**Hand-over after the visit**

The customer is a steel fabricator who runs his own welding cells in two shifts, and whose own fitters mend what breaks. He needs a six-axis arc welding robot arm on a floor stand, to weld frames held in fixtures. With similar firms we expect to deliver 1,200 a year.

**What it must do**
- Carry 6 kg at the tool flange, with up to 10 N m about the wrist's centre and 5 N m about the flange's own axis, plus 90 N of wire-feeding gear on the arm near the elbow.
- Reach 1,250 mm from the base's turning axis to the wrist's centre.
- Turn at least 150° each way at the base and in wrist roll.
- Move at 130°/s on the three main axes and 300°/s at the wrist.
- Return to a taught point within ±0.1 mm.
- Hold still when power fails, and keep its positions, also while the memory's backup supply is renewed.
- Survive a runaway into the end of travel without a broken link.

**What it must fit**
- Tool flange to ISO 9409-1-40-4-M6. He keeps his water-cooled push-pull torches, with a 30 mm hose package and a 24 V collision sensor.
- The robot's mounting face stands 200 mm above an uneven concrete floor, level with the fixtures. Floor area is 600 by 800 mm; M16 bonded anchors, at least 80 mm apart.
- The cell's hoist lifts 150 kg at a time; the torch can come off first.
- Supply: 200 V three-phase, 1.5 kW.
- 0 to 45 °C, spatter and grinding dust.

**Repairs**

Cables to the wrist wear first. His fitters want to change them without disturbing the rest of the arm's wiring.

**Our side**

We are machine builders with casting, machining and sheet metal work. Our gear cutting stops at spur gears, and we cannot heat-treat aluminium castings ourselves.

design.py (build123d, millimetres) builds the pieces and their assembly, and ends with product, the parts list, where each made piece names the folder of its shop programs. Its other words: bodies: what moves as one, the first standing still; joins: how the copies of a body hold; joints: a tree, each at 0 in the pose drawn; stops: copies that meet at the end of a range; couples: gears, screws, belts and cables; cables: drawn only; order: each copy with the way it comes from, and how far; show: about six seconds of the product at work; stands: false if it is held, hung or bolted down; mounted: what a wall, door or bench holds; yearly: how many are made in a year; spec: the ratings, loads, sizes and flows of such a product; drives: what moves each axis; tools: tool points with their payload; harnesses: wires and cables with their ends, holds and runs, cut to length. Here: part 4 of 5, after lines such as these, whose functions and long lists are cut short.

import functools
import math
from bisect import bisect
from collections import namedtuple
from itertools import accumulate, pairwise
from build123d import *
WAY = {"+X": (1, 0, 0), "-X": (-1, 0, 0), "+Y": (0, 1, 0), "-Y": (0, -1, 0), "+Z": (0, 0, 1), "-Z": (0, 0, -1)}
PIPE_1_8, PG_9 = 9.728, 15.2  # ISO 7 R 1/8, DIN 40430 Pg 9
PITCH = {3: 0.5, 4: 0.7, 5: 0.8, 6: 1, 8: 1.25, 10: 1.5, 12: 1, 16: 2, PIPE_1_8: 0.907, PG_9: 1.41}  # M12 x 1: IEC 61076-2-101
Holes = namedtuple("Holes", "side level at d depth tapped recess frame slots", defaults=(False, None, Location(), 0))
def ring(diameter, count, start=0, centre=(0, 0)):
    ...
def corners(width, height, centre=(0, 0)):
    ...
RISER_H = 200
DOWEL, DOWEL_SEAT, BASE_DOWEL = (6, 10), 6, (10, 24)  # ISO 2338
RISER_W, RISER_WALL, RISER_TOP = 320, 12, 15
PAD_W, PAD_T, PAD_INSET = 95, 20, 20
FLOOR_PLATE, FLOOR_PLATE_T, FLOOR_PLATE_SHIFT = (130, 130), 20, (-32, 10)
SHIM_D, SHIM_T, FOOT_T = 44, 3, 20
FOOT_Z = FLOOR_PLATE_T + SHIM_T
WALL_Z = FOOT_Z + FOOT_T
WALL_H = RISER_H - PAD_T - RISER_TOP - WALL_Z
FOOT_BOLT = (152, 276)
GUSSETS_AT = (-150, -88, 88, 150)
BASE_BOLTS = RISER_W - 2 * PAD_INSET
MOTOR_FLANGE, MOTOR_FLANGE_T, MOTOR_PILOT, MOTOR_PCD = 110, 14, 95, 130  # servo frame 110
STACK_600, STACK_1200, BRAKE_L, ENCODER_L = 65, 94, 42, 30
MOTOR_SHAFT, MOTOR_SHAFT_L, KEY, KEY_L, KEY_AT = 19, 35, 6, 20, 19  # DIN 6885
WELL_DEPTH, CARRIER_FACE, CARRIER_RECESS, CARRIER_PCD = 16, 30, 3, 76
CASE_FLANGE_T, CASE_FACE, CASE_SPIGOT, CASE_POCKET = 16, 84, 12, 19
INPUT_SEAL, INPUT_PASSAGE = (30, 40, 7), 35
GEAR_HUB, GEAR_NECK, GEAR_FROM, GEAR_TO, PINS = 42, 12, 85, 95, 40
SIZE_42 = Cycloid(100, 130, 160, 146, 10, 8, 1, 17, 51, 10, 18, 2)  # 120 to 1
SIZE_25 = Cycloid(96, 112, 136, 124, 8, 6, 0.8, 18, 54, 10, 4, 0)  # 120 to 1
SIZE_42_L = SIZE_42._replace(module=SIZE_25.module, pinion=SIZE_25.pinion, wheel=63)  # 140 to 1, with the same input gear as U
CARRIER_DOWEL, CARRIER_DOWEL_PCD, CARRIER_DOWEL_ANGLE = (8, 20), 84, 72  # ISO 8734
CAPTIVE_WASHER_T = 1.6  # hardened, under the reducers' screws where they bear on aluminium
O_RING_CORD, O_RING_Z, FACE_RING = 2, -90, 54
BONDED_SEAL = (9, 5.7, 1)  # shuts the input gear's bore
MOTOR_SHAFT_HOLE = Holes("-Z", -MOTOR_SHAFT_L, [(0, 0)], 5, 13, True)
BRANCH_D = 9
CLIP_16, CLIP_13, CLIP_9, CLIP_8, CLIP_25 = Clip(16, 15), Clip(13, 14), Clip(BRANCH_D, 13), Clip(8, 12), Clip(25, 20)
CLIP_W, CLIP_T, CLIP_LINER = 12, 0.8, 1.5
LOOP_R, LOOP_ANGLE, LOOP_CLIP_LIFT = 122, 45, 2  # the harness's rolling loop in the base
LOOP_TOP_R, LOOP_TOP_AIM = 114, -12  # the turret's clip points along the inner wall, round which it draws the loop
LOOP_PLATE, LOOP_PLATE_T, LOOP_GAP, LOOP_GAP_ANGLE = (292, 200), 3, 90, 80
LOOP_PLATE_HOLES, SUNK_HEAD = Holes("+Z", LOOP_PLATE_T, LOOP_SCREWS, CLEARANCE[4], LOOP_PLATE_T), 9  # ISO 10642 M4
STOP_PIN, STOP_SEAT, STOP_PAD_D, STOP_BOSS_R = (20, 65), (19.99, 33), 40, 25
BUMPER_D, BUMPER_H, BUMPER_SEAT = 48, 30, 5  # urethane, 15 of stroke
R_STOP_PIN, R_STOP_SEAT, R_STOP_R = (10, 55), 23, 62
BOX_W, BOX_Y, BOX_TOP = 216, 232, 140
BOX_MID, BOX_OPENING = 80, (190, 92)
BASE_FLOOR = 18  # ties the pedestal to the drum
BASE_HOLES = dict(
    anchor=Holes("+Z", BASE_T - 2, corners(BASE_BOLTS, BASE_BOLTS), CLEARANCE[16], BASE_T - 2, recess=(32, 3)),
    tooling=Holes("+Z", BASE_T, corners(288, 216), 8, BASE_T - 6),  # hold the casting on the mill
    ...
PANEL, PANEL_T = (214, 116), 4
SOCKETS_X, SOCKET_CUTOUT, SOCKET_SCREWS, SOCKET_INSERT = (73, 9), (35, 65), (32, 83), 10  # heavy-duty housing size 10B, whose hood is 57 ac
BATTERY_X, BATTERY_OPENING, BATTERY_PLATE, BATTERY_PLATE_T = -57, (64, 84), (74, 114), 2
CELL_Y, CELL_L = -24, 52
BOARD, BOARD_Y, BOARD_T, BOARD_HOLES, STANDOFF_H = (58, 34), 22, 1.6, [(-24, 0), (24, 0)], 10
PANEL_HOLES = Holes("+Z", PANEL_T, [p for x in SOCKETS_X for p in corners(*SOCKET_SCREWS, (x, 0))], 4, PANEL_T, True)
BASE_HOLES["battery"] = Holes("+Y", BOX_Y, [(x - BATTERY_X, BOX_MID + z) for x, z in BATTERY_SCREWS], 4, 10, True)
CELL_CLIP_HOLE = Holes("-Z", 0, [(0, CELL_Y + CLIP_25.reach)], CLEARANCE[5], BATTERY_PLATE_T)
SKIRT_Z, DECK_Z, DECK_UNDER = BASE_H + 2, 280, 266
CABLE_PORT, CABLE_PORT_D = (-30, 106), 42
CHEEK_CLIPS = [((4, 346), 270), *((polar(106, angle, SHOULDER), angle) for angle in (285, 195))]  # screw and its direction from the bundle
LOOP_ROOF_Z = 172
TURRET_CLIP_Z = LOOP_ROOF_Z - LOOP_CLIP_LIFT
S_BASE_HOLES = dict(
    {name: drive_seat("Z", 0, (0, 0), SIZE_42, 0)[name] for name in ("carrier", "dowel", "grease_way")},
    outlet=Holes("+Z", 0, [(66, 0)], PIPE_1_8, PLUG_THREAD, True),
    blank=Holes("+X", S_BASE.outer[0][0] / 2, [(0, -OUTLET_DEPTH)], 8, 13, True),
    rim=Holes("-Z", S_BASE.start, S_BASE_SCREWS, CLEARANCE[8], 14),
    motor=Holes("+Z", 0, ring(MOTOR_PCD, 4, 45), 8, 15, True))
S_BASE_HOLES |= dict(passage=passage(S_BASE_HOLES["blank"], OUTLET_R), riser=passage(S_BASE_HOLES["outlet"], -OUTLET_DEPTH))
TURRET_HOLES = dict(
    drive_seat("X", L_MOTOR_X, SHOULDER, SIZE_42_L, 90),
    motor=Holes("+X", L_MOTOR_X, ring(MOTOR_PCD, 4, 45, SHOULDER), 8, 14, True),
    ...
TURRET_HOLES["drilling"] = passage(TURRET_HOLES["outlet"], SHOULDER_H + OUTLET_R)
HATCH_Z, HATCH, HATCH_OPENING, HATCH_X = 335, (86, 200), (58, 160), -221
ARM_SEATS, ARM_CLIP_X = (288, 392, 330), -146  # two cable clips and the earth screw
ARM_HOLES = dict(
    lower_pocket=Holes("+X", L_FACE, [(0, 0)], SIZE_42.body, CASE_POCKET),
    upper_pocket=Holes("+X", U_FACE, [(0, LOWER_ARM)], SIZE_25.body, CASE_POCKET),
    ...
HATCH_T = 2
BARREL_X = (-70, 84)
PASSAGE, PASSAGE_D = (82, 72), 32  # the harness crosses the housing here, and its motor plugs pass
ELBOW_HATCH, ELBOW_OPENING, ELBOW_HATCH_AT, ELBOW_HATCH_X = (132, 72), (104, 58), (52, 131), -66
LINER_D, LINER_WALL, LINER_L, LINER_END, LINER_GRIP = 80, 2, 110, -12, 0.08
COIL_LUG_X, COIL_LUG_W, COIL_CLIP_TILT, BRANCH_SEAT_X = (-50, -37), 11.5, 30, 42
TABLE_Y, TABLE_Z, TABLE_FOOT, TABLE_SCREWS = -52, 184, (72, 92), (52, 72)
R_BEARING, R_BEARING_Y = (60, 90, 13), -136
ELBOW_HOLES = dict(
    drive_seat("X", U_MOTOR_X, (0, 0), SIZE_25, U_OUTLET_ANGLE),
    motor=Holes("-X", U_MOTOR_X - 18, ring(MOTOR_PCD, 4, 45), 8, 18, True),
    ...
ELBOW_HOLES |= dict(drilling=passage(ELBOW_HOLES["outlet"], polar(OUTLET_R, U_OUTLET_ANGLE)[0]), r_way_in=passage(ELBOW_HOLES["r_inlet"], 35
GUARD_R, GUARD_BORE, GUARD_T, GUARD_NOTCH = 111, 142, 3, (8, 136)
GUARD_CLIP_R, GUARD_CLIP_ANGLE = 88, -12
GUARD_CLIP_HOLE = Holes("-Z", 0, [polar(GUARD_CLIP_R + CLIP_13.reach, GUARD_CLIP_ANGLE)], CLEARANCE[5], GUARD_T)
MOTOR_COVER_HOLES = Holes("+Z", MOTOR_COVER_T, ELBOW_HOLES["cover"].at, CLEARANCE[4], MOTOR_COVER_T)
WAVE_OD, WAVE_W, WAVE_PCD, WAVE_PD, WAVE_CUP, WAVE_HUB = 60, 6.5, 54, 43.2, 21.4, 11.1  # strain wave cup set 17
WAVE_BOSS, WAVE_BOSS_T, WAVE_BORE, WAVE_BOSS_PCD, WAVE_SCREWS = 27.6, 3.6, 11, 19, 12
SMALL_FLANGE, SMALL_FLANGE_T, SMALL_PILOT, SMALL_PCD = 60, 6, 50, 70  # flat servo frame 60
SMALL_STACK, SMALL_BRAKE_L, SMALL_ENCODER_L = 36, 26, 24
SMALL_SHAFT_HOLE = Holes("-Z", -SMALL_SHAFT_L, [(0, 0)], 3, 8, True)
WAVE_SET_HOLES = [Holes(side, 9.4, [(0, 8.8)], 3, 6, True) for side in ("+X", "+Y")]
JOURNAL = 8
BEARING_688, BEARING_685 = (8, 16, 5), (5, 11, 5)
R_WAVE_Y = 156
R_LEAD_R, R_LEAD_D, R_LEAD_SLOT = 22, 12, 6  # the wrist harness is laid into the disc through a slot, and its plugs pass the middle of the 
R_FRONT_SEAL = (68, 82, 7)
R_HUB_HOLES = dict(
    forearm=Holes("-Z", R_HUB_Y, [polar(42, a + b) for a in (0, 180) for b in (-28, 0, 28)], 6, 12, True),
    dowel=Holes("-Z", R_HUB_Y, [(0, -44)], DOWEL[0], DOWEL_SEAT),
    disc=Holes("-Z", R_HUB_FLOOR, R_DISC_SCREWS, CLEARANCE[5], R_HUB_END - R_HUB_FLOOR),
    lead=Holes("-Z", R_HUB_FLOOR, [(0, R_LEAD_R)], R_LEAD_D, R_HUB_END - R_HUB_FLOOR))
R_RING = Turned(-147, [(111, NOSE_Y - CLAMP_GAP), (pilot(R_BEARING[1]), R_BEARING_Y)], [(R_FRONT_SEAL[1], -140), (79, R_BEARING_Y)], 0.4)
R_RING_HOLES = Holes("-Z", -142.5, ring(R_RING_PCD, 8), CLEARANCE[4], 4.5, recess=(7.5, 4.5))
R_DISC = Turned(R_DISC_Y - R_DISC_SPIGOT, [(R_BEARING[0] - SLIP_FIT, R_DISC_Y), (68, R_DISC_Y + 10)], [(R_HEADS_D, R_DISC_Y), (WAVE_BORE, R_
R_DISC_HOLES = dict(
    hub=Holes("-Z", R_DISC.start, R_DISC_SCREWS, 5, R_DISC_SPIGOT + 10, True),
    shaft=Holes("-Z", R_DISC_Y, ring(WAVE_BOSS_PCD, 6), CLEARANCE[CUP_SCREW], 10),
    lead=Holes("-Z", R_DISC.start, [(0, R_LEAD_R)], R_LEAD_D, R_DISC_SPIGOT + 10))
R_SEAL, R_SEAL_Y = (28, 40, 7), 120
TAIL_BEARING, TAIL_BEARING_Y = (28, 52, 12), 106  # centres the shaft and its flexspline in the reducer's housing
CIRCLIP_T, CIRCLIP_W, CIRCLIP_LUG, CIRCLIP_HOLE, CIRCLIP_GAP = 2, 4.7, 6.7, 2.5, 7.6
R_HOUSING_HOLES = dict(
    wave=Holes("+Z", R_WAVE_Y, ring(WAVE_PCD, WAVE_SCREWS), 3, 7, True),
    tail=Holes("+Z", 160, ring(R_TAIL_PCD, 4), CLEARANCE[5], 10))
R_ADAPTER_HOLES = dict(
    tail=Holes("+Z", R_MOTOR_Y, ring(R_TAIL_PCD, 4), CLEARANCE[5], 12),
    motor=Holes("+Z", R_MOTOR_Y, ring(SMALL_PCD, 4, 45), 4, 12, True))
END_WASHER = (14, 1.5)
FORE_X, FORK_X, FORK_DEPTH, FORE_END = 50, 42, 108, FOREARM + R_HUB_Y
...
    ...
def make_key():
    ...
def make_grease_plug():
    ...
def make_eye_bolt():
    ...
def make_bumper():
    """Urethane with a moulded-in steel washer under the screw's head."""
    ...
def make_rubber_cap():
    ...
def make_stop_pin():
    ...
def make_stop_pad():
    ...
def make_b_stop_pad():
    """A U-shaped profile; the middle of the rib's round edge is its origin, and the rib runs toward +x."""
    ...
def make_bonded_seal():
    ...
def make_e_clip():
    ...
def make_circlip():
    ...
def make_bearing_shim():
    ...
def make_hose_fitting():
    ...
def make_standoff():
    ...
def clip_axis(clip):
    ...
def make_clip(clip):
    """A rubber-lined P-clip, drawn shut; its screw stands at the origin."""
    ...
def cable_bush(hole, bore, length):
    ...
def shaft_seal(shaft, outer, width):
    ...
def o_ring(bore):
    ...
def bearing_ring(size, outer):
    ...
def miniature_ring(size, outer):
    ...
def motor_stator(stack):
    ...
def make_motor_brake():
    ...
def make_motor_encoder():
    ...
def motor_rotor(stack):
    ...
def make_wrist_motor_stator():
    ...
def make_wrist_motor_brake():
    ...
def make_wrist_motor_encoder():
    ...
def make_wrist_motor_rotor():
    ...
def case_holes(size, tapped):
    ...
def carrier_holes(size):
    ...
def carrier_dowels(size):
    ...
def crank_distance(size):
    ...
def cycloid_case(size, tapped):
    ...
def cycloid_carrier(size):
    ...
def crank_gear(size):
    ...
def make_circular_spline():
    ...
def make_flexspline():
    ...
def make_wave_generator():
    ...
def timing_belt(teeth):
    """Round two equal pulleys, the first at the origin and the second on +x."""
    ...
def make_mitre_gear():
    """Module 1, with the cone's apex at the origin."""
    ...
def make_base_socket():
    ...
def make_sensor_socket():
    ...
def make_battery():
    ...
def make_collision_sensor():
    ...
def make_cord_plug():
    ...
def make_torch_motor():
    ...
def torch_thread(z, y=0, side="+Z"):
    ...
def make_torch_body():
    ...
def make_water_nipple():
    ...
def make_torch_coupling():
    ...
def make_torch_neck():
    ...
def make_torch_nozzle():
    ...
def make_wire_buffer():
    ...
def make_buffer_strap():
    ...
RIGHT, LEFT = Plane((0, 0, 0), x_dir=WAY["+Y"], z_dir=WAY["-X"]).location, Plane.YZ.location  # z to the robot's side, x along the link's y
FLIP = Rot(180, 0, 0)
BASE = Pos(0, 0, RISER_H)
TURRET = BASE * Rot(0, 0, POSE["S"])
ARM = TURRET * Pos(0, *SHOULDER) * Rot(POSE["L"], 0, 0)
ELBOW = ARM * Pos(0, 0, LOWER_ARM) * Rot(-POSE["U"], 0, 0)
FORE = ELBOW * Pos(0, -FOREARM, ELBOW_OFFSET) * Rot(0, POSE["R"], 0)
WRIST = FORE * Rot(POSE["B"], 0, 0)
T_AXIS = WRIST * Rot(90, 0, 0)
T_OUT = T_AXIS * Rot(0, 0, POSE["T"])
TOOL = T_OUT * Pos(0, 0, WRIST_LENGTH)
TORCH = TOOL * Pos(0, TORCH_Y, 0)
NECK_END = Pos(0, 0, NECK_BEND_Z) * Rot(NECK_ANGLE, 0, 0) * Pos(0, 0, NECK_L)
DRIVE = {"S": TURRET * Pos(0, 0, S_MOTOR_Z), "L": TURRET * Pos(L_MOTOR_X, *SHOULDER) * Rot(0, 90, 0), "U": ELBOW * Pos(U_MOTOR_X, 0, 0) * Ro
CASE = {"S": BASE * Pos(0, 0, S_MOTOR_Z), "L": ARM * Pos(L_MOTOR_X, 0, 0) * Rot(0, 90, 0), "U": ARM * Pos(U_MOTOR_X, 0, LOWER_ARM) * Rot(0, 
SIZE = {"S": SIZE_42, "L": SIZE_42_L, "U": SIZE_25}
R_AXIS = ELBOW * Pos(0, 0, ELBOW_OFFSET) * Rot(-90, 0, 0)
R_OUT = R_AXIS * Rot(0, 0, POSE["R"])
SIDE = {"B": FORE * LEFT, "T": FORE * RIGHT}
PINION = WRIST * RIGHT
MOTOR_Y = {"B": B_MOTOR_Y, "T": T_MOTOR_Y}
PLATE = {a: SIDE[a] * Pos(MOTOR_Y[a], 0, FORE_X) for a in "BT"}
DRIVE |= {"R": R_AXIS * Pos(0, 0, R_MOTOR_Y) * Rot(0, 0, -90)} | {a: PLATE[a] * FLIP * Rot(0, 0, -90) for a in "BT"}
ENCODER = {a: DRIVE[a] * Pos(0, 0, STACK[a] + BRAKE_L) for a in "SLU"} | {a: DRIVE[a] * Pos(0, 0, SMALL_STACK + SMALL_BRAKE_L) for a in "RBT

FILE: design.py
WAVE = {"R": R_AXIS * Pos(0, 0, R_WAVE_Y), "B": SIDE["B"] * Pos(0, 0, B_WAVE_X), "T": T_AXIS * Pos(0, 0, T_WAVE_Z) * FLIP}
CUP = {"R": R_OUT * Pos(0, 0, R_WAVE_Y), "B": WRIST * LEFT * Pos(0, 0, B_WAVE_X), "T": T_OUT * Pos(0, 0, T_WAVE_Z) * FLIP}
GENERATOR = WAVE | {"B": WAVE["B"] * Pos(0, 0, WAVE_W - 0.3) * FLIP}
PULLEYS = [SIDE[a] * Pos(y, 0, FORE_X) * Rot(0, 0, 90 - 180 / PULLEY_TEETH) for a in "BT" for y in (MOTOR_Y[a], 0)]
MITRES = [PINION, T_AXIS * Rot(0, 0, 180 / MITRE_TEETH)]
BEARINGS_688 = [SIDE["B"] * Pos(0, 0, B_CAP.inner[0][1]), *(frame * Pos(0, 0, z) for frame, holder in ((PINION, TRUNNION), (T_AXIS, SLEEVE)) for z in (holder.start, holder.inner[-2][1]))]
PANEL_AT = BASE * Plane((0, BOX_Y, BOX_MID), x_dir=WAY["-X"], z_dir=WAY["+Y"]).location
BATTERY_AT = PANEL_AT * Pos(BATTERY_X, 0, PANEL_T)
BOARD_AT = BATTERY_AT * Pos(0, BOARD_Y, -STANDOFF_H) * Rot(0, 180, 0)
CELL_AT = BATTERY_AT * Pos(0, CELL_Y, -clip_axis(CLIP_25)[2]) * Rot(0, 90, 0)
GUARD_AT = ELBOW * Pos(BARREL_X[0] - GUARD_T, 0, 0) * LEFT
TABLE_AT = ELBOW * Pos(0, TABLE_Y, TABLE_Z)
SOCKET_AT = ELBOW * places(SENSOR_SOCKET)[0]
QUARTERS = [Rot(0, 0, 90 * k) for k in range(4)]
LOOP_PLATES = [BASE * Pos(0, 0, BASE_FLOOR), TURRET * Pos(0, 0, LOOP_ROOF_Z) * Rot(0, 0, 2 * LOOP_GAP_ANGLE) * FLIP]
ANCHORS = [Pos(*p, WALL_Z) for p in corners(2 * FOOT_BOLT[0], 2 * FOOT_BOLT[1])]


def feet(z, thickness):
    """A flat piece under each corner of the riser; two of them lie upside down."""
    return [Pos(0, 0, z), Pos(0, 0, z + thickness) * Rot(0, 180, 0), Pos(0, 0, z) * Rot(0, 0, 180), Pos(0, 0, z + thickness) * FLIP]


def at(frame, holes, lift=0):
    return [frame * place for place in places(holes, lift)]


def cranks(axis):
    size = SIZE[axis]
    pinion_even, wheel_even = 1 - size.pinion % 2, 1 - size.wheel % 2
    return [DRIVE[axis] * Pos(*p) * Rot(0, 0, 180 * (k * pinion_even + wheel_even / size.wheel)) for k, p in enumerate(ring(2 * crank_distance(size), 2))]


# Each clip's x points from its bundle to its screw.
CLIPS_16 = [BASE * Pos(*BASE_HOLES["clip"].at[0], BASE_FLOOR + LOOP_CLIP_LIFT) * Rot(0, 0, LOOP_ANGLE),
            TURRET * Pos(*TURRET_HOLES["loop"].at[0], TURRET_CLIP_Z) * Rot(0, 0, LOOP_ANGLE + LOOP_TOP_AIM) * FLIP]
CLIPS_13 = [*(TURRET * Pos(TURRET_HOLES["clip"].level, *p) * RIGHT * Rot(0, 0, -angle) for p, angle in CHEEK_CLIPS),
            *(ARM * Pos(ARM_CLIP_X, *p) * RIGHT for p in ARM_HOLES["clip"].at[:2]), GUARD_AT * Pos(*GUARD_CLIP_HOLE.at[0]) * Rot(0, 0, GUARD_CLIP_ANGLE) * FLIP]
CLIPS_9 = [ELBOW * Pos(BRANCH_SEAT_X, *ELBOW_HOLES["branch_clip"].at[0]) * RIGHT * Rot(0, 0, 180),
           ELBOW * Pos(COIL_LUG_X[0] - 2 * CLIP_T, *ELBOW_HOLES["coil_clip"].at[0]) * LEFT * Rot(0, 0, 180 + COIL_CLIP_TILT)]
CELL_CLIP = BATTERY_AT * Pos(*CELL_CLIP_HOLE.at[0]) * Rot(0, 0, 90) * FLIP
CORD_CLIP, CORD_PLUG = TOOL * Pos(-HOLDER_W / 2, *HOLDER_HOLES["clip"].at[0]) * RIGHT * Rot(0, 0, -90), TOOL * SENSOR_CONNECTOR
STOP_PADS = at(BASE, BASE_HOLES["pad"]) + at(TURRET, TURRET_HOLES["pad"]) + at(ELBOW, ELBOW_HOLES["pad"])
BUMPER_AT = at(TURRET, TURRET_HOLES["bumper"])[0]
EYE_BOLTS = [TURRET * Pos(*p, holes.level) * Rot(0, 0, 90) for holes in (TURRET_HOLES["eye"], TURRET_HOLES["far_eyes"]) for p in holes.at]
DOWELS = [*at(T_OUT, FLANGE_HOLES["dowel"], -DOWEL_SEAT), *at(R_OUT, R_HUB_HOLES["dowel"], -DOWEL_SEAT), *at(TOOL, TORCH_DOWELS, -DOWEL_SEAT), *at(TOOL, SENSOR_DOWELS, -DOWEL_SEAT)]
BUSHES = at(ELBOW, ELBOW_HOLES["way_in"]) + at(ELBOW, ELBOW_HOLES["way_out"]) + [R_OUT * Pos(0, R_LEAD_R, R_DISC.outer[-1][1]), TURRET * Pos(*CABLE_PORT, DECK_Z)]
FITTINGS = [place * FLIP for holes in (BASE_HOLES["grease"], BASE_HOLES["ports"]) for place in at(BASE, holes, -holes.depth)]
EARTHS = {"base": at(BASE, BASE_HOLES["earth"])[0], "lower arm": ARM * Pos(ARM_CLIP_X, *ARM_HOLES["clip"].at[2]) * RIGHT, "forearm": at(FORE, FORE_HOLES["earth"])[0]}
GREASE_PLUGS = [*at(BASE, BASE_HOLES["ports"], -0.5), *at(BASE, BASE_HOLES["drain"]), *at(ARM, ARM_HOLES["lower_grease"]), *at(ARM, ARM_HOLES["upper_grease"]),
                *at(DRIVE["S"], S_BASE_HOLES["outlet"]), *at(TURRET, TURRET_HOLES["outlet"]), *at(ELBOW, ELBOW_HOLES["outlet"])]
ON_CLIP, ON_PAD = Pos(0, 0, 2 * CLIP_T), Pos(0, 0, BUMPER_SEAT)
MOTOR_BODY = {"S": "turret", "L": "turret", "U": "elbow", "R": "elbow", "B": "forearm", "T": "forearm"}
OUTPUT_BODY = {"S": "turret", "L": "lower arm", "U": "elbow", "R": "forearm", "B": "wrist", "T": "flange"}
INPUT_BODY = {"R": "R rotor", "B": "B input", "T": "T input"}
PULLEY_BODY = ["B rotor", "B input", "T rotor", "T pinion"]
CAP, BUTTON, GRUB, BOLT, SEMS, SUNK = "ISO4762 M", "ISO7380 M", "ISO4026 M", "ISO4017 M", "ISO10644 M", "ISO10642 M"

# Each set of screws: its size, the body that carries it, and where the heads bear.
# Cap screws are class 12.9. Thread locker, the liquid gasket under covers and plugs, and the labels with the poses for L's and U's motors are not drawn
SCREWS = {
    "anchor": (CAP + "16x45", "base", [place * Pos(0, 0, 3) for place in ANCHORS]),
    "base": (CAP + "16x40", "base", at(BASE, BASE_HOLES["anchor"], 3)),
    "S case": (CAP + "8x30", "base", at(BASE, BASE_HOLES["case"], CASE_FLANGE_T)),
    "S motor base": (CAP + "8x25", "turret", at(DRIVE["S"], S_BASE_HOLES["rim"])),
    "L case": (SEMS + "8x40", "lower arm", at(ARM, ARM_HOLES["lower"])),
    "U case": (SEMS + "6x40", "lower arm", at(ARM, ARM_HOLES["upper"])),
    **{f"{a} carrier": (SEMS + "8x30" if a == "U" else CAP + "10x30", MOTOR_BODY[a], at(DRIVE[a], carrier_holes(SIZE[a]), CARRIER_FACE - WELL_DEPTH)) for a in "SLU"},
    **{f"{a} motor": (CAP + ("8x30" if a == "U" else "8x25"), MOTOR_BODY[a], at(DRIVE[a], S_BASE_HOLES["motor"], MOTOR_FLANGE_T)) for a in "SLU"},
    **{f"{a} gear": (CAP + "5x70", f"{a} rotor", [DRIVE[a] * Pos(0, 0, -GEAR_TO - BONDED_SEAL[2]) * FLIP]) for a in "SLU"},
    "base clip": (CAP + "5x10", "base", [CLIPS_16[0] * ON_CLIP]),
    "turret clip": (CAP + "5x10", "turret", [CLIPS_16[1] * ON_CLIP]),
    "loop floor": (SUNK + "4x12", "base", at(BASE * Pos(0, 0, BASE_FLOOR), LOOP_PLATE_HOLES)),
    "loop roof": (SUNK + "4x12", "turret", at(TURRET, TURRET_HOLES["loop_plate"], LOOP_PLATE_T)),
    "cheek clips": (CAP + "5x10", "turret", [p * ON_CLIP for p in CLIPS_13[:3]]),
    "arm clips": (CAP + "5x10", "lower arm", [p * ON_CLIP for p in CLIPS_13[3:5]]),
    "guard clip": (CAP + "5x10", "elbow", [CLIPS_13[5] * ON_CLIP]),
    **{f"{name} clip": (CAP + "5x10", "elbow", at(ELBOW, ELBOW_HOLES[f"{name}_clip"], 2 * CLIP_T)) for name in ("branch", "coil")},
    "cell clip": (CAP + "5x10", "base", [CELL_CLIP * ON_CLIP]),
    **{f"{link} earth": (CAP + "5x10", link, [place * Pos(0, 0, 1)]) for link, place in EARTHS.items()},  # on a ring terminal
    "bumper": (CAP + "8x16", "turret", [BUMPER_AT * ON_PAD]),
    "S blank": (GRUB + "8x8", "turret", at(DRIVE["S"], S_BASE_HOLES["blank"], -1)),
    "panel": (CAP + "5x12", "base", at(BASE, BASE_HOLES["plate"], PANEL_T)),
    "sockets": (CAP + "4x8", "base", at(PANEL_AT, PANEL_HOLES, 4)),
    "battery plate": (CAP + "4x12", "base", at(BASE, BASE_HOLES["battery"], PANEL_T + BATTERY_PLATE_T)),
    "standoffs": (BUTTON + "3x6", "base", [BATTERY_AT * Pos(x, y + BOARD_Y, BATTERY_PLATE_T) for x, y in BOARD_HOLES]),
    "board": (BUTTON + "3x6", "base", [BOARD_AT * Pos(*p, BOARD_T) for p in BOARD_HOLES]),
    "arm cover": (BUTTON + "4x10", "lower arm", at(ARM, ARM_HOLES["hatch"], HATCH_T)),
    "elbow cover": (BUTTON + "4x8", "elbow", at(ELBOW, ELBOW_HOLES["hatch"], HATCH_T)),
    "guard": (BUTTON + "4x10", "elbow", at(ELBOW, ELBOW_HOLES["guard"], GUARD_T)),
    "U cover": (BUTTON + "4x8", "elbow", at(ELBOW, ELBOW_HOLES["cover"], MOTOR_COVER_HOLES.level)),
    "table": (CAP + "6x16", "elbow", at(ELBOW, ELBOW_HOLES["table"], TABLE_T)),
    "bracket": (CAP + "6x16", "elbow", at(ELBOW, ELBOW_HOLES["bracket"], BRACKET_T)),
    "buffer": (CAP + "6x35", "elbow", at(ELBOW, BUFFER_SCREWS, BUFFER_GRIP)),
    "elbow ports": (BUTTON + "6x6", "elbow", [at(ELBOW, ELBOW_HOLES[name])[0] for name in ("r_inlet", "r_outlet", "vent")]),
    "R shaft": (CAP + "5x20", "forearm", at(R_OUT, R_DISC_HOLES["shaft"])),
    "R ring": (CAP + "4x12", "elbow", at(R_AXIS, R_RING_HOLES)),
    "R hub": (CAP + "5x35", "forearm", at(R_OUT, R_HUB_HOLES["disc"])),
    "R adapter": (CAP + "5x30", "elbow", at(R_AXIS, R_ADAPTER_HOLES["tail"])),
    "R motor": (CAP + "4x16", "elbow", at(R_AXIS, R_ADAPTER_HOLES["motor"], SMALL_FLANGE_T)),
    "forearm left": (BOLT + "6x20", "forearm", at(R_OUT, R_HUB_HOLES["forearm"], FORE_FLANGE_T)[:3]),
    "forearm right": (BOLT + "6x20", "forearm", at(R_OUT, R_HUB_HOLES["forearm"], FORE_FLANGE_T)[3:]),
    **{f"{a} cup": (CAP + "5x12", OUTPUT_BODY[a], [CUP[a] * Pos(*p, WAVE_BOSS_T - WAVE_CUP) for p in ring(WAVE_BOSS_PCD, 6)]) for a in "RBT"},
    "R spline": (CAP + "3x12", "elbow", at(R_AXIS, R_HOUSING_HOLES["wave"], WAVE_W)),
    "B spline": (CAP + "3x16", "forearm", at(SIDE["B"], B_CAP_HOLES)),
    "T spline": (CAP + "3x12", "wrist", at(T_AXIS, NOSE_HOLES["wave"], WAVE_W)),
    **{f"{a} generator {k}": (GRUB + "3x5", INPUT_BODY[a], at(GENERATOR[a], hole, JOURNAL / 2 + 5 - hole.level)) for a in "RBT" for k, hole in enumerate(WAVE_SET_HOLES, 1)},
    **{f"{a} port {k}": (GRUB + "4x5", link, at(frame, hole, -2.5)) for a, link, frame in (("R", "elbow", R_AXIS), ("B", "wrist", WRIST), ("T", "wrist", T_AXIS), ("gear", "wrist", WRIST))
       for k, hole in enumerate(WAVE_PORTS[a][::2], 1)},
    **{f"{a} end": (BUTTON + "3x8", INPUT_BODY[a], [WAVE[a] * FLIP * Pos(0, 0, END_WASHER[1])]) for a in "RT"},
    "B housing": (CAP + "3x10", "forearm", at(SIDE["B"], B_HOUSING_HOLES["flange"])),
    "trunnion": (CAP + "3x16", "wrist", at(PINION, TRUNNION_HOLES)),
    "retainer": (BUTTON + "3x8", "forearm", at(FORE, FORE_HOLES["t_ring"], T_RETAINER[2])),
    "sleeve": (BUTTON + "3x8", "wrist", at(T_AXIS, SLEEVE_HOLES)),
    "nose": (CAP + "3x50", "wrist", at(T_AXIS, NOSE_RING_HOLES)),
    "flange disc": (CAP + "3x8", "flange", at(T_OUT, FLANGE_DISC_HOLES)),
    **{f"{name} gear": (GRUB + "3x4", name, [place * Pos(MITRE_FLAT + 4, 0, MITRE_SCREW) * LEFT]) for name, place in zip(("T pinion", "T input"), MITRES)},
    **{f"{a} motor": (CAP + "4x10", "forearm", at(PLATE[a], MOTOR_PLATE_HOLES, SMALL_FLANGE_T)) for a in "BT"},
    **{f"{a} plate": (BUTTON + "4x12", "forearm", at(FORE, FORE_HOLES[a.lower() + "_plate"], MOTOR_PLATE_T)) for a in "BT"},
    **{f"{a} cover": (CAP + "4x16", "forearm", at(FORE, FORE_HOLES[a.lower() + "_cover"], COVER_HOLES.level)) for a in "BT"},
    **{f"{name} pulley": (GRUB + "3x5", name, [place * Pos(JOURNAL / 2 + 5, 0, PULLEY_SCREW_Z) * LEFT]) for name, place in zip(PULLEY_BODY, PULLEYS)},
    **{f"{name} rim": (BUTTON + "3x8", name, [place * Pos(0, 0, PULLEY.outer[-1][1] + PULLEY_RIM[1])]) for name, place in zip(PULLEY_BODY, PULLEYS)},
    "sensor": (CAP + "6x16", "flange", at(T_OUT, FLANGE_HOLES["tool"], 8)),
    "holder": (CAP + "5x20", "flange", at(TOOL, HOLDER_HOLES["sensor"])),
    "torch": (CAP + "5x20", "flange", at(TOOL, TORCH_HOLES, HOLDER_FOOT[1] - HOLDER_FOOT[0])),
    "cord clip": (CAP + "5x10", "flange", [CORD_CLIP * ON_CLIP]),
}


def screws(size):
    return [place * make_screw(size) for name, _, spots in SCREWS.values() if name == size for place in spots]


def each(piece, spots):
    return [place * piece for place in spots]


if __name__ == "__main__":
    spline, cup, generator = make_circular_spline(), make_flexspline(), make_wave_generator()
    assembly = Compound(children=[
        *each(make_floor_plate(), [place * Pos(*FOOT_BOLT) for place in feet(0, FLOOR_PLATE_T)]),  # Floor plate
        *each(make_levelling_shim(), [place * Pos(*FOOT_BOLT) for place in feet(FLOOR_PLATE_T, SHIM_T)]),  # Levelling shim
        *each(make_riser_foot(), feet(FOOT_Z, FOOT_T)),  # Riser foot
        *each(make_riser_front(), [turn * Pos(0, RISER_W / 2 - RISER_WALL, WALL_Z) * Rot(90, 180, 0) for turn in QUARTERS[::2]]),  # Riser front
        *each(make_riser_side(), [turn * Pos(0, RISER_W / 2, WALL_Z) * Rot(90, 0, 0) for turn in QUARTERS[1::2]]),  # Riser side
        *each(make_riser_gusset(), [turn * Pos(x - RISER_WALL / 2, RISER_W / 2, WALL_Z) * LEFT for turn in QUARTERS for x in GUSSETS_AT]),  # Riser gusset
        Pos(0, 0, WALL_Z + WALL_H) * make_riser_top(),  # Riser top-1
        *each(make_riser_pad(), [turn * Pos(BASE_BOLTS / 2, BASE_BOLTS / 2, RISER_H - PAD_T) for turn in QUARTERS]),  # Riser pad
        BASE * make_base(),  # Base-1
        *each(make_dowel(BASE_DOWEL), at(BASE, BASE_HOLES["dowel"], -BASE_DOWEL[1] / 2)),  # Base dowel
        *each(make_washer_m16(), at(BASE, BASE_HOLES["anchor"]) + ANCHORS),  # Washer M16
        *each(make_loop_plate(), LOOP_PLATES),  # Loop plate
        LOOP_PLATES[0] * make_loop_outer_wall(),  # Loop outer wall-1
        LOOP_PLATES[0] * make_loop_inner_wall(),  # Loop inner wall-1
        PANEL_AT * make_connector_plate(),  # Connector plate-1
        *each(make_base_socket(), [PANEL_AT * Pos(x, 0, PANEL_T) for x in SOCKETS_X]),  # Base socket
        BATTERY_AT * make_battery_plate(),  # Battery plate-1
        *each(make_standoff(), [BATTERY_AT * Pos(x, y + BOARD_Y, -STANDOFF_H) for x, y in BOARD_HOLES]),  # Standoff
        BOARD_AT * make_battery_board(),  # Battery board-1
        CELL_AT * make_battery(),  # Battery-1
        CELL_CLIP * make_clip(CLIP_25),  # Battery clip-1
        BATTERY_AT * Pos(*CELL_CLIP_HOLE.at[0], BATTERY_PLATE_T) * make_nut_m5(),  # Nut M5-1
        GUARD_AT * Pos(*GUARD_CLIP_HOLE.at[0], GUARD_T) * make_nut_m5(),  # Nut M5-2
        TURRET * make_turret(),  # Turret-1
        *each(make_eye_bolt(), EYE_BOLTS),  # Eye bolt
        DRIVE["S"] * make_s_motor_base(),  # S motor base-1
        CASE["S"] * cycloid_case(SIZE_42, False),  # S reducer case-1
        CASE["L"] * cycloid_case(SIZE_42_L, True),  # L reducer case-1
        CASE["U"] * cycloid_case(SIZE_25, True),  # U reducer case-1
        DRIVE["S"] * cycloid_carrier(SIZE_42),  # Reducer carrier-1
        DRIVE["L"] * cycloid_carrier(SIZE_42_L),  # L reducer carrier-1
        DRIVE["U"] * cycloid_carrier(SIZE_25),  # U reducer carrier-1
        *each(make_dowel(CARRIER_DOWEL), [place for a in "SL" for place in at(DRIVE[a], carrier_dowels(SIZE[a]), -CARRIER_DOWEL[1] / 2)]),  # Carrier dowel
        *each(crank_gear(SIZE_42), cranks("S")),  # Crank gear
        *each(crank_gear(SIZE_42_L), cranks("L")),  # L crank gear
        *each(crank_gear(SIZE_25), cranks("U")),  # U crank gear
        *each(o_ring(SIZE_42.body - 3), [CASE[a] * Pos(0, 0, O_RING_Z) for a in "SL"]),  # Case O-ring
        CASE["U"] * Pos(0, 0, O_RING_Z) * o_ring(SIZE_25.body - 3),  # U case O-ring-1
        *each(o_ring(FACE_RING), [DRIVE[a] * Pos(0, 0, -CARRIER_FACE - 0.8) for a in "SLU"]),  # Carrier O-ring
        *each(shaft_seal(*INPUT_SEAL), [DRIVE[a] * Pos(0, 0, INPUT_SEAL[2] + 0.5 - CARRIER_FACE) * FLIP for a in "SLU"]),  # Input seal
        DRIVE["S"] * make_input_gear(),  # Input gear-1
        *each(make_u_input_gear(), [DRIVE["U"], DRIVE["L"]]),  # U input gear
        *each(make_bonded_seal(), [DRIVE[a] * Pos(0, 0, -GEAR_TO) * FLIP for a in "SLU"]),  # Bonded seal
        *each(make_key(), [DRIVE[a] * Pos(KEY, 0, -KEY_AT) * Rot(0, 90, 0) for a in "SLU"]),  # Key
        *each(motor_stator(STACK_600), [DRIVE["S"], DRIVE["U"]]),  # Motor stator
        *each(motor_rotor(STACK_600), [DRIVE["S"], DRIVE["U"]]),  # Motor rotor
        DRIVE["L"] * motor_stator(STACK_1200),  # L motor stator-1
        DRIVE["L"] * motor_rotor(STACK_1200),  # L motor rotor-1
        *each(make_motor_brake(), [DRIVE[a] * Pos(0, 0, STACK_600) for a in "SU"]),  # Motor brake
        DRIVE["L"] * Pos(0, 0, STACK_1200) * make_motor_brake(),  # L motor brake-1
        *each(make_motor_encoder(), [ENCODER["S"], ENCODER["U"]]),  # Motor encoder
        ENCODER["L"] * make_motor_encoder(),  # L motor encoder-1
        ARM * make_lower_arm(),  # Lower arm-1
        ARM * Pos(HATCH_X, 0, HATCH_Z) * RIGHT * make_arm_cover(),  # Arm cover-1
        ELBOW * make_elbow_housing(),  # Elbow housing-1
        ELBOW * Pos(ELBOW_HATCH_X - HATCH_T, 0, 0) * LEFT * make_elbow_cover(),  # Elbow cover-1
        R_AXIS * Pos(0, 0, LINER_END - LINER_L) * make_coil_liner(),  # Coil liner-1
        GUARD_AT * make_cable_guard(),  # Cable guard-1
        ELBOW * Pos(BARREL_X[1], 0, 0) * LEFT * make_u_motor_cover(),  # U motor cover-1
        TABLE_AT * make_table_foot(),  # Table foot-1
        TABLE_AT * Pos(0, 0, TABLE_T) * make_table_post(),  # Table post-1
        TABLE_AT * Pos(0, TABLE_TOP_Y, TABLE_T + POST_H) * make_table_top(),  # Table top-1
        ELBOW * make_buffer_bracket(),  # Buffer bracket-1
        SOCKET_AT * make_sensor_socket(),  # Sensor socket-1
        ELBOW * make_wire_buffer(),  # Wire buffer-1
        ELBOW * Pos(BUFFER_X + BUFFER_T / 2, *BUFFER_OUT) * Rot(-90, 0, 0) * make_buffer_strap(),  # Buffer strap-1
        R_AXIS * make_r_reducer_housing(),  # R reducer housing-1
        R_AXIS * Pos(0, 0, R_SEAL_Y) * shaft_seal(*R_SEAL),  # R seal-1
        R_AXIS * make_r_motor_adapter(),  # R motor adapter-1
        R_OUT * make_r_shaft(),  # R shaft-1
        R_OUT * make_r_disc(),  # R disc-1
        R_OUT * make_r_hub(),  # R hub-1
        R_AXIS * make_r_bearing_ring(),  # R bearing ring-1

        R_AXIS * Pos(0, 0, R_RING.start) * shaft_seal(*R_FRONT_SEAL),  # R front seal-1
        R_AXIS * Pos(0, 0, TAIL_BEARING_Y) * bearing_ring(TAIL_BEARING, True),  # Tail bearing outer-1
        R_AXIS * Pos(0, 0, TAIL_BEARING_Y) * bearing_ring(TAIL_BEARING, False),  # Tail bearing inner-1
        R_AXIS * Pos(0, 0, TAIL_BEARING_Y - CIRCLIP_T) * make_circlip(),  # Circlip-1
        R_AXIS * Pos(0, 0, R_BEARING_Y) * bearing_ring(R_BEARING, True),  # R bearing outer-1
        R_AXIS * Pos(0, 0, R_BEARING_Y) * bearing_ring(R_BEARING, False),  # R bearing inner-1
        DRIVE["R"] * make_wrist_motor_stator(),  # R motor stator-1
        DRIVE["R"] * make_wrist_motor_rotor(),  # R motor rotor-1
        DRIVE["R"] * Pos(0, 0, SMALL_STACK) * make_wrist_motor_brake(),  # R motor brake-1
        ENCODER["R"] * make_wrist_motor_encoder(),  # R motor encoder-1
        *each(make_wrist_motor_stator(), [DRIVE[a] for a in "BT"]),  # Wrist motor stator
        *each(make_wrist_motor_rotor(), [DRIVE[a] for a in "BT"]),  # Wrist motor rotor
        *each(make_wrist_motor_brake(), [DRIVE[a] * Pos(0, 0, SMALL_STACK) for a in "BT"]),  # Wrist motor brake
        *each(make_wrist_motor_encoder(), [ENCODER[a] for a in "BT"]),  # Wrist motor encoder
        *each(spline, [WAVE["R"], WAVE["B"]]),  # Circular spline
        *each(cup, [CUP["R"], CUP["B"]]),  # Flexspline
        *each(generator, [GENERATOR["R"], GENERATOR["B"]]),  # Wave generator
        WAVE["T"] * spline,  # T circular spline-1
        CUP["T"] * cup,  # T flexspline-1
        GENERATOR["T"] * generator,  # T wave generator-1
        *each(make_end_washer(), [WAVE[a] * FLIP for a in "RT"]),  # End washer
        FORE * make_forearm(),  # Forearm-1
        *each(make_forearm_cover(), [SIDE[a] * Pos(0, 0, FORE_X) for a in "BT"]),  # Forearm cover
        *each(make_motor_plate(), PLATE.values()),  # Motor plate
        *each(make_pulley(), PULLEYS),  # Pulley
        *each(turned(SPACER), PULLEYS),  # Pulley spacer
        *each(make_pulley_rim(), [place * Pos(0, 0, PULLEY.outer[-1][1]) for place in PULLEYS]),  # Pulley rim
        SIDE["B"] * Pos(0, 0, FORE_X + BELT_Z - BELT_W / 2) * timing_belt(B_BELT_TEETH),  # B belt-1
        SIDE["T"] * Pos(0, 0, FORE_X + BELT_Z - BELT_W / 2) * timing_belt(T_BELT_TEETH),  # T belt-1
        SIDE["B"] * make_b_housing(),  # B housing-1
        SIDE["B"] * make_b_cap(),  # B cap-1
        SIDE["B"] * Pos(0, 0, B_SEAL_X) * FLIP * shaft_seal(*B_SEAL),  # B seal-1
        SIDE["B"] * make_b_shaft(),  # B shaft-1
        SIDE["B"] * Pos(0, 0, E_CLIP_GROOVE[1] - E_CLIP[2]) * make_e_clip(),  # E-clip-1
        SIDE["B"] * Pos(0, 0, B_BEARING_X) * bearing_ring(B_BEARING, True),  # B bearing outer-1
        SIDE["B"] * Pos(0, 0, B_BEARING_X) * bearing_ring(B_BEARING, False),  # B bearing inner-1
        SIDE["T"] * Pos(0, 0, SIDE_BEARING_X) * bearing_ring(SIDE_BEARING, True),  # Side bearing outer-1
        SIDE["T"] * Pos(0, 0, SIDE_BEARING_X) * bearing_ring(SIDE_BEARING, False),  # Side bearing inner-1
        SIDE["T"] * Pos(0, 0, FORE_X - BEARING_SHIM[2]) * make_bearing_shim(),  # Bearing shim-1
        SIDE["T"] * Pos(0, 0, FORE_X) * make_bearing_retainer(),  # Bearing retainer-1
        SIDE["B"] * Pos(0, 0, B_OUTPUT_X - 3) * miniature_ring(BEARING_685, True),  # Bearing 685 outer-1
        SIDE["B"] * Pos(0, 0, B_OUTPUT_X - 3) * miniature_ring(BEARING_685, False),  # Bearing 685 inner-1
        *each(miniature_ring(BEARING_688, True), BEARINGS_688),  # Bearing 688 outer
        *each(miniature_ring(BEARING_688, False), BEARINGS_688),  # Bearing 688 inner
        T_AXIS * turned(T_SPACER),  # Bearing spacer-1
        WRIST * make_wrist_body(),  # Wrist body-1
        PINION * make_trunnion(),  # Trunnion-1
        PINION * Pos(0, 0, PINION_SEAL_X) * FLIP * shaft_seal(*PINION_SEAL),  # Pinion seal-1
        PINION * make_pinion_shaft(),  # Pinion shaft-1
        *each(make_mitre_gear(), MITRES),  # Mitre gear
        T_AXIS * make_t_sleeve(),  # T sleeve-1
        MITRES[1] * make_t_shaft(),  # T shaft-1
        T_AXIS * make_wrist_nose(),  # Wrist nose-1
        T_AXIS * make_nose_ring(),  # Nose ring-1
        T_AXIS * Pos(0, 0, NOSE_RING_END) * FLIP * shaft_seal(*T_SEAL),  # T seal-1
        T_AXIS * Pos(0, 0, T_BEARING_Z) * bearing_ring(T_BEARING, True),  # T bearing outer-1
        T_AXIS * Pos(0, 0, T_BEARING_Z) * bearing_ring(T_BEARING, False),  # T bearing inner-1
        T_OUT * make_flange_disc(),  # Flange disc-1
        T_OUT * make_tool_flange(),  # Tool flange-1
        *each(make_dowel(), DOWELS),  # Dowel
        TOOL * make_collision_sensor(),  # Collision sensor-1
        CORD_PLUG * make_cord_plug(),  # Cord plug-1
        CORD_CLIP * make_clip(CLIP_8),  # Cable clip 8-1
        TOOL * make_torch_holder(),  # Torch holder-1
        TOOL * make_torch_motor(),  # Torch drive-1
        TOOL * make_torch_body(),  # Torch body-1
        *each(make_water_nipple(), [TOOL * Pos(*p, TORCH_TAIL) * FLIP for p in WATER_PORTS.at]),  # Water nipple
        TORCH * make_torch_coupling(),  # Torch coupling-1
        TORCH * make_torch_neck(),  # Torch neck-1
        TORCH * NECK_END * make_torch_nozzle(),  # Torch nozzle-1
        *each(make_clip(CLIP_16), CLIPS_16),  # Cable clip 16
        *each(make_clip(CLIP_13), CLIPS_13),  # Cable clip 13
        *each(make_clip(CLIP_9), CLIPS_9),  # Cable clip 9
        BUSHES[0] * cable_bush(PASSAGE_D, CLIP_13.d, 7),  # Inlet bush-1
        BUSHES[1] * cable_bush(PASSAGE_D, BRANCH_D, 7),  # Outlet bush-1
        BUSHES[2] * cable_bush(R_LEAD_D, BRANCH_D, 9),  # Lead bush-1
        BUSHES[3] * cable_bush(CABLE_PORT_D, CLIP_16.d, 9),  # Deck bush-1
        *each(make_stop_pin(), [place * Pos(0, 0, -STOP_SEAT[1]) for place in STOP_PADS]),  # Stop pin
        *each(make_stop_pad(), STOP_PADS),  # Stop pad
        at(ELBOW, ELBOW_HOLES["r_stop"], -R_STOP_SEAT)[0] * make_dowel(R_STOP_PIN),  # R stop pin-1
        FORE * Pos(0, FORK_RIB_Y + FORK_RIB_T / 2, 0) * LEFT * make_b_stop_pad(),  # B stop pad-1
        BUMPER_AT * make_bumper(),  # Bumper-1
        *each(make_rubber_cap(), at(TURRET, TURRET_HOLES["front"]) + at(ELBOW, ELBOW_HOLES["cap"])),  # Rubber cap
        *each(make_hose_fitting(), FITTINGS),  # Hose fitting
        *each(make_grease_plug(), GREASE_PLUGS),  # Grease plug
        *screws("ISO4762 M3x8"),  # Screw M3x8
        *screws("ISO4762 M3x10"),  # Screw M3x10
        *screws("ISO4762 M3x12"),  # Screw M3x12
        *screws("ISO4762 M3x16"),  # Screw M3x16
        *screws("ISO4762 M3x50"),  # Screw M3x50
        *screws("ISO4762 M4x8"),  # Screw M4x8
        *screws("ISO4762 M4x10"),  # Screw M4x10
        *screws("ISO4762 M4x12"),  # Screw M4x12
        *screws("ISO4762 M4x16"),  # Screw M4x16
        *screws("ISO4762 M5x10"),  # Screw M5x10
        *screws("ISO4762 M5x12"),  # Screw M5x12
        *screws("ISO4762 M5x20"),  # Screw M5x20
        *screws("ISO4762 M5x30"),  # Screw M5x30
        *screws("ISO4762 M5x35"),  # Screw M5x35
        *screws("ISO4762 M5x70"),  # Screw M5x70
        *screws("ISO4762 M6x16"),  # Screw M6x16
        *screws("ISO4762 M6x35"),  # Screw M6x35
        *screws("ISO4762 M8x16"),  # Screw M8x16
        *screws("ISO4762 M8x25"),  # Screw M8x25
        *screws("ISO4762 M8x30"),  # Screw M8x30
        *screws("ISO4762 M10x30"),  # Screw M10x30
        *screws("ISO4762 M16x40"),  # Screw M16x40
        *screws("ISO4762 M16x45"),  # Screw M16x45
        *screws("ISO10644 M6x40"),  # Sems screw M6x40
        *screws("ISO10644 M8x30"),  # Sems screw M8x30
        *screws("ISO10644 M8x40"),  # Sems screw M8x40
        *screws("ISO4017 M6x20"),  # Bolt M6x20
        *screws("ISO4026 M3x4"),  # Set screw M3x4
        *screws("ISO4026 M3x5"),  # Set screw M3x5
        *screws("ISO4026 M4x5"),  # Set screw M4x5
        *screws("ISO4026 M8x8"),  # Set screw M8x8
        *screws("ISO7380 M3x6"),  # Button screw M3x6
        *screws("ISO7380 M3x8"),  # Button screw M3x8
        *screws("ISO7380 M4x8"),  # Button screw M4x8
        *screws("ISO7380 M4x10"),  # Button screw M4x10
        *screws("ISO7380 M4x12"),  # Button screw M4x12
        *screws("ISO7380 M6x6"),  # Button screw M6x6
        *screws("ISO10642 M4x12"),  # Countersunk screw M4x12
    ])


# ================================================================ the product
def point(frame, *p):
    return [round(v, 3) for v in (frame * Pos(*p or (0, 0, 0))).position]


def way(frame, v="+Z"):
    return [round(c, 6) for c in (frame * Pos(*WAY.get(v, v))).position - frame.position]


def copies(name, *numbers):
    return [f"{name}-{k}" for k in numbers or (1,)]


def ones(*names):
    return [f"{name}-1" for name in names]


def screw_name(size):
    standard, thread = size.split("M")
    return {CAP: "Screw M", BUTTON: "Button screw M", GRUB: "Set screw M", BOLT: "Bolt M", SEMS: "Sems screw M", SUNK: "Countersunk screw M"}[standard + "M"] + thread


def screw_copies(key):
    size, _, spots = SCREWS[key]
    before = sum(len(s[2]) for s in list(SCREWS.values())[:list(SCREWS).index(key)] if s[0] == size)
    return copies(screw_name(size), *range(before + 1, before + len(spots) + 1))


def tapped(*sets):
    return [{"male": False, "d": h.d, "pitch": PITCH[h.d], "from": point(p), "to": point(p, 0, 0, -h.depth)} for h in sets if h.tapped for p in places(h)]


def stud(d, length, place=Location()):
    return [{"male": True, "d": d, "pitch": PITCH[d], "from": point(place), "to": point(place, 0, 0, -length)}]


def made(material, finish, *names):
    return {name: {"folder": name.lower().replace(" ", "_"), "material": material, "finish": finish} for name in names}


def bought(what, material, finish, grams, threads=None):
    return {"bought": what, "material": material, "finish": finish, "grams": grams} | ({"threads": threads} if threads else {})


WHITE, BLACK = "#eef0ec paint", "black paint"
MOTOR_600 = "AC servo motor 200 V 0.6 kW, 1.9 N m, 4 A, frame 110, with 24 V brake and absolute encoder"
MOTOR_1200 = "AC servo motor 200 V 1.2 kW, 3.9 N m, 7 A, frame 110, with 24 V brake and absolute encoder"
MOTOR_100 = "AC servo motor 200 V 100 W, 0.32 N m, 0.9 A, flat frame 60, with 24 V brake and absolute encoder"
MOTOR_100_SEALED = MOTOR_100 + ", IP67 with round sockets"
CYCLOID_42, CYCLOID_42_L = [f"two-stage cycloidal reducer size 42, {ratio} to 1, 412 N m, with main bearings" for ratio in (120, 140)]
CYCLOID_25 = "two-stage cycloidal reducer size 25, 120 to 1, 245 N m, with main bearings"
WAVE_80, WAVE_50 = [f"strain wave reducer, cup component set 17, {rating}" for rating in ("80 to 1, 22 N m", "50 to 1, 16 N m")]
TORCH_UNIT = "push-pull robot welding torch 36 deg, water-cooled, with wire drive and hose package"

PIECES = {
    **made("mild steel S235", WHITE, "Floor plate", "Riser foot", "Riser front", "Riser side", "Riser gusset", "Riser top", "Riser pad", "Buffer bracket"),
    **made("aluminium 5052-H32", WHITE, "Table foot", "Table top", "Cable guard", "Elbow cover"),
    **made("aluminium 6063-T6", WHITE, "Table post"),
    **made("mild steel S235", "blackened steel", "Levelling shim"),
    **made("cast iron", WHITE, "Base", "Turret"),
    **made("aluminium A356", WHITE, "Lower arm", "Elbow housing", "Forearm", "Forearm cover", "Wrist body"),  # the foundry heat treats them to T6
    **made("steel DC01", WHITE, "Connector plate", "Battery plate", "Arm cover", "U motor cover"),
    **made("mild steel S235", "zinc steel", "Motor plate", "Bearing retainer", "Pulley rim", "End washer"),
    **made("case-hardening steel 16MnCr5", "ground steel", "Input gear", "U input gear"),
    **made("steel C45", "blackened steel", "S motor base", "R shaft", "R disc", "B housing", "B shaft", "Pinion shaft", "T shaft", "Trunnion", "Flange disc"),
    **made("steel C45", "nickel", "Tool flange"),
    **made("steel C45", WHITE, "R hub"),
    **made("aluminium 6061-T6", WHITE, "R bearing ring", "R reducer housing", "R motor adapter", "Wrist nose", "Nose ring"),
    **made("aluminium 6061-T6", "aluminium", "Pulley", "B cap", "T sleeve"),
    **made("aluminium 6061-T6", "dark grey paint", "Torch holder"),
    **made("FR4", "green plastic", "Battery board"),
    **made("PP", "white plastic", "Loop plate", "Loop outer wall", "Loop inner wall", "Coil liner"),
    "Motor stator": bought(MOTOR_600, "aluminium", BLACK, 2500),
    "Motor rotor": bought(MOTOR_600, "steel", "bright steel", 1100, tapped(MOTOR_SHAFT_HOLE)),
    "Motor brake": bought(MOTOR_600, "steel", BLACK, 1200),
    "Motor encoder": bought(MOTOR_600, "aluminium", BLACK, 250),
    "L motor stator": bought(MOTOR_1200, "aluminium", BLACK, 3900),
    "L motor rotor": bought(MOTOR_1200, "steel", "bright steel", 1700, tapped(MOTOR_SHAFT_HOLE)),
    "L motor brake": bought(MOTOR_1200, "steel", BLACK, 1200),
    "L motor encoder": bought(MOTOR_1200, "aluminium", BLACK, 250),
    **{f"{name} {part}": bought(what, *rest) for name, what in (("Wrist motor", MOTOR_100), ("R motor", MOTOR_100_SEALED)) for part, *rest in (
        ("stator", "aluminium", BLACK, 370), ("rotor", "steel", "bright steel", 190, tapped(SMALL_SHAFT_HOLE)), ("brake", "steel", BLACK, 270), ("encoder", "aluminium", BLACK, 70))},
    "S reducer case": bought(CYCLOID_42, "alloy steel", "grey steel", 2600),
    "L reducer case": bought(CYCLOID_42_L, "alloy steel", WHITE, 2600, tapped(case_holes(SIZE_42_L, True))),
    "L reducer carrier": bought(CYCLOID_42_L, "alloy steel", "grey steel", 3400, tapped(carrier_holes(SIZE_42_L))),
    "L crank gear": bought(CYCLOID_42_L, "alloy steel", "ground steel", 150),
    "Reducer carrier": bought(CYCLOID_42, "alloy steel", "grey steel", 3400, tapped(carrier_holes(SIZE_42))),
    "Crank gear": bought(CYCLOID_42, "alloy steel", "ground steel", 150),
    "U reducer case": bought(CYCLOID_25, "alloy steel", WHITE, 1250, tapped(case_holes(SIZE_25, True))),
    "U reducer carrier": bought(CYCLOID_25, "alloy steel", "grey steel", 2330, tapped(carrier_holes(SIZE_25))),
    "U crank gear": bought(CYCLOID_25, "alloy steel", "ground steel", 110),
    "Circular spline": bought(WAVE_80, "cast iron", "grey steel", 75),
    "Flexspline": bought(WAVE_80, "alloy steel", "bright steel", 30),
    "Wave generator": bought(WAVE_80, "bearing steel", "bright steel", 45, tapped(*WAVE_SET_HOLES)),
    "T circular spline": bought(WAVE_50, "cast iron", "grey steel", 75),
    "T flexspline": bought(WAVE_50, "alloy steel", "bright steel", 30),
    "T wave generator": bought(WAVE_50, "bearing steel", "bright steel", 45, tapped(*WAVE_SET_HOLES)),
    **{f"{name} {race}": bought(what, "bearing steel", "ground steel", grams) for name, what, *masses in (
        ("R bearing", "crossed roller bearing 60 x 90 x 13, split outer ring with grease groove and holes, sealed both sides, 24.3 kN", 173, 127), ("T bearing", "slim crossed roller bearing 50 x 66 x 8, sealed, 7.2 kN", 43, 37),
        ("B bearing", "thin section bearing 50 x 65 x 7, angular contact, sealed, 6.1 kN", 26, 27), ("Side bearing", "thin section bearing 40 x 52 x 7, angular contact, sealed, 3.4 kN", 17, 16),
        ("Tail bearing", "deep groove ball bearing 60/28, 28 x 52 x 12, sealed, clearance C3, 12.5 kN", 52, 44))
       for race, grams in zip(("outer", "inner"), masses)},
    **{f"Bearing {number} {race}": {"bought": f"BEARING {number}"} for number in (685, 688) for race in ("outer", "inner")},
    "Mitre gear": bought("mitre bevel gear module 1, 20 teeth, bore 8, case-hardened", "alloy steel", "ground steel", 18, tapped(MITRE_SET_HOLE)),  # the shop has no bevel gear cutter
    **{f"{a} belt": bought(f"timing belt S4.5M, round-tooth 4.5 mm, 6 wide, endless, {teeth * BELT_PITCH:g} long, {teeth} teeth", "rubber", "black rubber", teeth / 12) | {"flexible": True}
       for a, teeth in (("B", B_BELT_TEETH), ("T", T_BELT_TEETH))},
    **{name: bought("rotary shaft seal {} x {} x {}, type {}, nbr".format(*size, form), "rubber", "black rubber", grams) for name, size, form, grams in (
        ("Input seal", INPUT_SEAL, "A", 9), ("R seal", R_SEAL, "A", 10), ("R front seal", R_FRONT_SEAL, "A", 22), ("B seal", B_SEAL, "G", 0.5), ("Pinion seal", PINION_SEAL, "G", 0.8), ("T seal", T_SEAL, "G", 7))},
    "Pulley spacer": bought("bearing spacer ring 8 x 10 x 4.5, hardened and ground", "bearing steel", "ground steel", 1),
    "Bearing spacer": bought("ground spacer sleeve 8 x 10 x 6.5, steel", "bearing steel", "ground steel", 1.4),
    "Case O-ring": {"bought": "ORING 127x2"},
    "U case O-ring": {"bought": "ORING 109x2"},
    "Carrier O-ring": {"bought": "ORING 54x2"},
    "Key": bought("parallel key DIN6885 A 6 x 6 x 20, steel C45", "steel C45", "bright steel", 5.3),
    "Grease plug": bought("taper screw plug DIN906 R1/8, steel, hexagon socket 5", "mild steel S235", "blackened steel", 3.6, stud(PIPE_1_8, 8)),
    "Eye bolt": bought("eye bolt DIN580 M10, 230 kg, steel C15E", "forged steel C15E", WHITE, 93, stud(10, 17)),
    "Stop pin": {"bought": "ISO2338 20x65"},
    "Stop pad": bought("urethane rubber bush 20 x 40 x 32, 90 Shore A", "rubber", "black rubber", 36),
    "R stop pin": {"bought": "ISO2338 10x55"},
    "B stop pad": bought("urethane rubber edge profile, U-shaped, 24 x 36 with slot 12, 60 long, 90 Shore A", "rubber", "black rubber", 32),
    "Hose fitting": bought("push-in fitting R1/8, 6 mm tube, straight, 10 bar", "brass", "nickel", 14, stud(PIPE_1_8, 6)),
    "Bonded seal": bought("bonded seal M5, 5.7 x 9 x 1, nitrile", "zinc steel", "zinc steel", 0.3),
    "E-clip": {"bought": "DIN6799 6"},
    "Circlip": bought("bore circlip DIN 472 52 x 2, groove 55 x 2.15", "spring steel", "blackened steel", 8.8),
    "Bearing shim": bought("shim ring 47 x 52 x 0.5, steel, from a set in steps of 0.02", "spring steel", "bright steel", 1.5),
    "Bumper": bought("urethane rubber stop buffer 48 x 30 with steel washer, 90 Shore A, screw hole M8", "rubber", "#e8e6d4 plastic", 75),
    "Rubber cap": bought("rubber blanking plug for a 20 mm hole, head 28", "rubber NBR", "black rubber", 8),
    **{name: bought(f"cushioned cable clip {clip.d} mm, steel with EPDM lining, for M5", "zinc steel", "zinc steel", grams)
       for name, clip, grams in (("Cable clip 16", CLIP_16, 8), ("Cable clip 13", CLIP_13, 7), ("Cable clip 9", CLIP_9, 6), ("Cable clip 8", CLIP_8, 5), ("Battery clip", CLIP_25, 11))},
    **{name: bought(f"split cable grommet with strain relief, hole {hole}, cable {bore}", "rubber NBR", "black rubber", grams)
       for name, hole, bore, grams in (("Inlet bush", PASSAGE_D, CLIP_13.d, 5), ("Outlet bush", PASSAGE_D, BRANCH_D, 6), ("Lead bush", R_LEAD_D, BRANCH_D, 1), ("Deck bush", CABLE_PORT_D, CLIP_16.d, 17))},
    "Base socket": bought("heavy-duty bulkhead connector size 10B, 42 crimp contacts and earth, 250 V 10 A", "aluminium", "grey paint", 190),
    "Sensor socket": bought("M12 panel socket, 4 poles, A-coded, 60 V 4 A, thread Pg 9", "brass", "nickel", 18, stud(PG_9, SENSOR_SOCKET_L[0])),
    "Battery": bought("lithium battery pack 3.6 V 8.5 Ah, size C, with fuse and lead", "steel", "#28408c plastic", 55),
    "Standoff": bought("hexagon standoff M3 x 10, female-female, 5.5 across flats, brass", "brass", "brass", 1.8, tapped(*(Holes(side, z, [(0, 0)], 3, 5, True) for side, z in (("-Z", 0), ("+Z", STANDOFF_H))))),
    "Collision sensor": bought("torch collision sensor for ISO 9409-1-40-4-M6, its two flanges insulated from each other, 24 V contact on an M12 connector", "aluminium", "aluminium", 420,
                               tapped(SENSOR_HOLES) + stud(*CONNECTOR_THREAD, SENSOR_CONNECTOR * FLIP)),
    "Cord plug": bought("M12 angle plug, 4 poles, A-coded, 60 V 4 A, moulded on the sensor's cord", "PA6", "black plastic", 12, tapped(PLUG_NUT)),
    "Torch drive": bought(TORCH_UNIT, "aluminium", "aluminium", 650, tapped(TORCH_HOLES)),
    "Torch body": bought(TORCH_UNIT, "PA6-GF30", "black plastic", 750, tapped(torch_thread(TORCH_END, TORCH_Y), WATER_PORTS)),
    "Water nipple": bought(TORCH_UNIT, "brass", "brass", 8, stud(*NIPPLE_STUD)),
    "Torch coupling": bought(TORCH_UNIT, "brass", "chrome", 200, stud(*TORCH_STUD, Pos(0, 0, TORCH_END)) + tapped(torch_thread(NECK_FROM))),
    "Torch neck": bought(TORCH_UNIT, "copper", "black rubber", 220, stud(*TORCH_STUD, Pos(0, 0, NECK_FROM)) + stud(*TORCH_STUD, NECK_END * FLIP)),
    "Torch nozzle": bought(TORCH_UNIT, "copper", "copper", 130, tapped(torch_thread(0, side="-Z"))),
    "Wire buffer": bought("welding wire buffer for a push-pull hose package", "PA6-GF30", "#c0282e plastic", 650),
    "Buffer strap": bought("ratchet hose strap 7.6 wide, for 30 to 36 mm, nylon", "PA6", "black plastic", 2),
    "Washer M16": {"bought": "ISO7089 M16", "finish": "blackened steel"},
    "Nut M5": {"bought": "ISO4032 M5"},
    "Dowel": {"bought": "ISO2338 6x10"},
    "Base dowel": {"bought": "ISO2338 10x24"},
    "Carrier dowel": bought("hardened dowel pin 8 m6 x 20, steel, ISO 8734", "bearing steel", "ground steel", 7.8),
    **{f"Sems screw M{d}x{length}": bought(f"socket head cap screw M{d} x {length}, class 12.9, with captive hardened washer", "alloy steel", "blackened steel", grams, stud(d, length - CAPTIVE_WASHER_T))
       for d, length, grams in ((6, 40, 12), (8, 30, 19), (8, 40, 23))},
    **{screw_name(size): {"bought": size, "finish": "blackened steel" if size.startswith(CAP) else "zinc steel"} for size, _, _ in SCREWS.values() if not size.startswith(SEMS)},
}
for key in ("forearm left", "R ring"):  # painted over after assembly
    PIECES[screw_name(SCREWS[key][0])]["finish"] = WHITE

# The parts of each axis's motor, reducer and input.
MOTOR = {a: [f"{name} {part}-{k}" for part in ("stator", "brake", "encoder", "rotor")]
         for a, name, k in (("S", "Motor", 1), ("L", "L motor", 1), ("U", "Motor", 2), ("R", "R motor", 1), ("B", "Wrist motor", 1), ("T", "Wrist motor", 2))}
Main = namedtuple("Main", "case carrier cranks gear case_ring dowels face_ring seal key washer")
MAIN = {a: Main(f"{a} reducer case-1", *own, f"Carrier O-ring-{k}", f"Input seal-{k}", f"Key-{k}", f"Bonded seal-{k}") for k, (a, *own) in enumerate((
    ("S", "Reducer carrier-1", copies("Crank gear", 1, 2), "Input gear-1", "Case O-ring-1", copies("Carrier dowel", 1, 2)),
    ("L", "L reducer carrier-1", copies("L crank gear", 1, 2), "U input gear-2", "Case O-ring-2", copies("Carrier dowel", 3, 4)),
    ("U", "U reducer carrier-1", copies("U crank gear", 1, 2), "U input gear-1", "U case O-ring-1", [])), 1)}
Wave = namedtuple("Wave", "spline cup generator ratio")
WAVES = {"R": Wave("Circular spline-1", "Flexspline-1", "Wave generator-1", 80),
         "B": Wave("Circular spline-2", "Flexspline-2", "Wave generator-2", 80),
         "T": Wave("T circular spline-1", "T flexspline-1", "T wave generator-1", 50)}

BODIES = {
    "base": ["Base-1"],
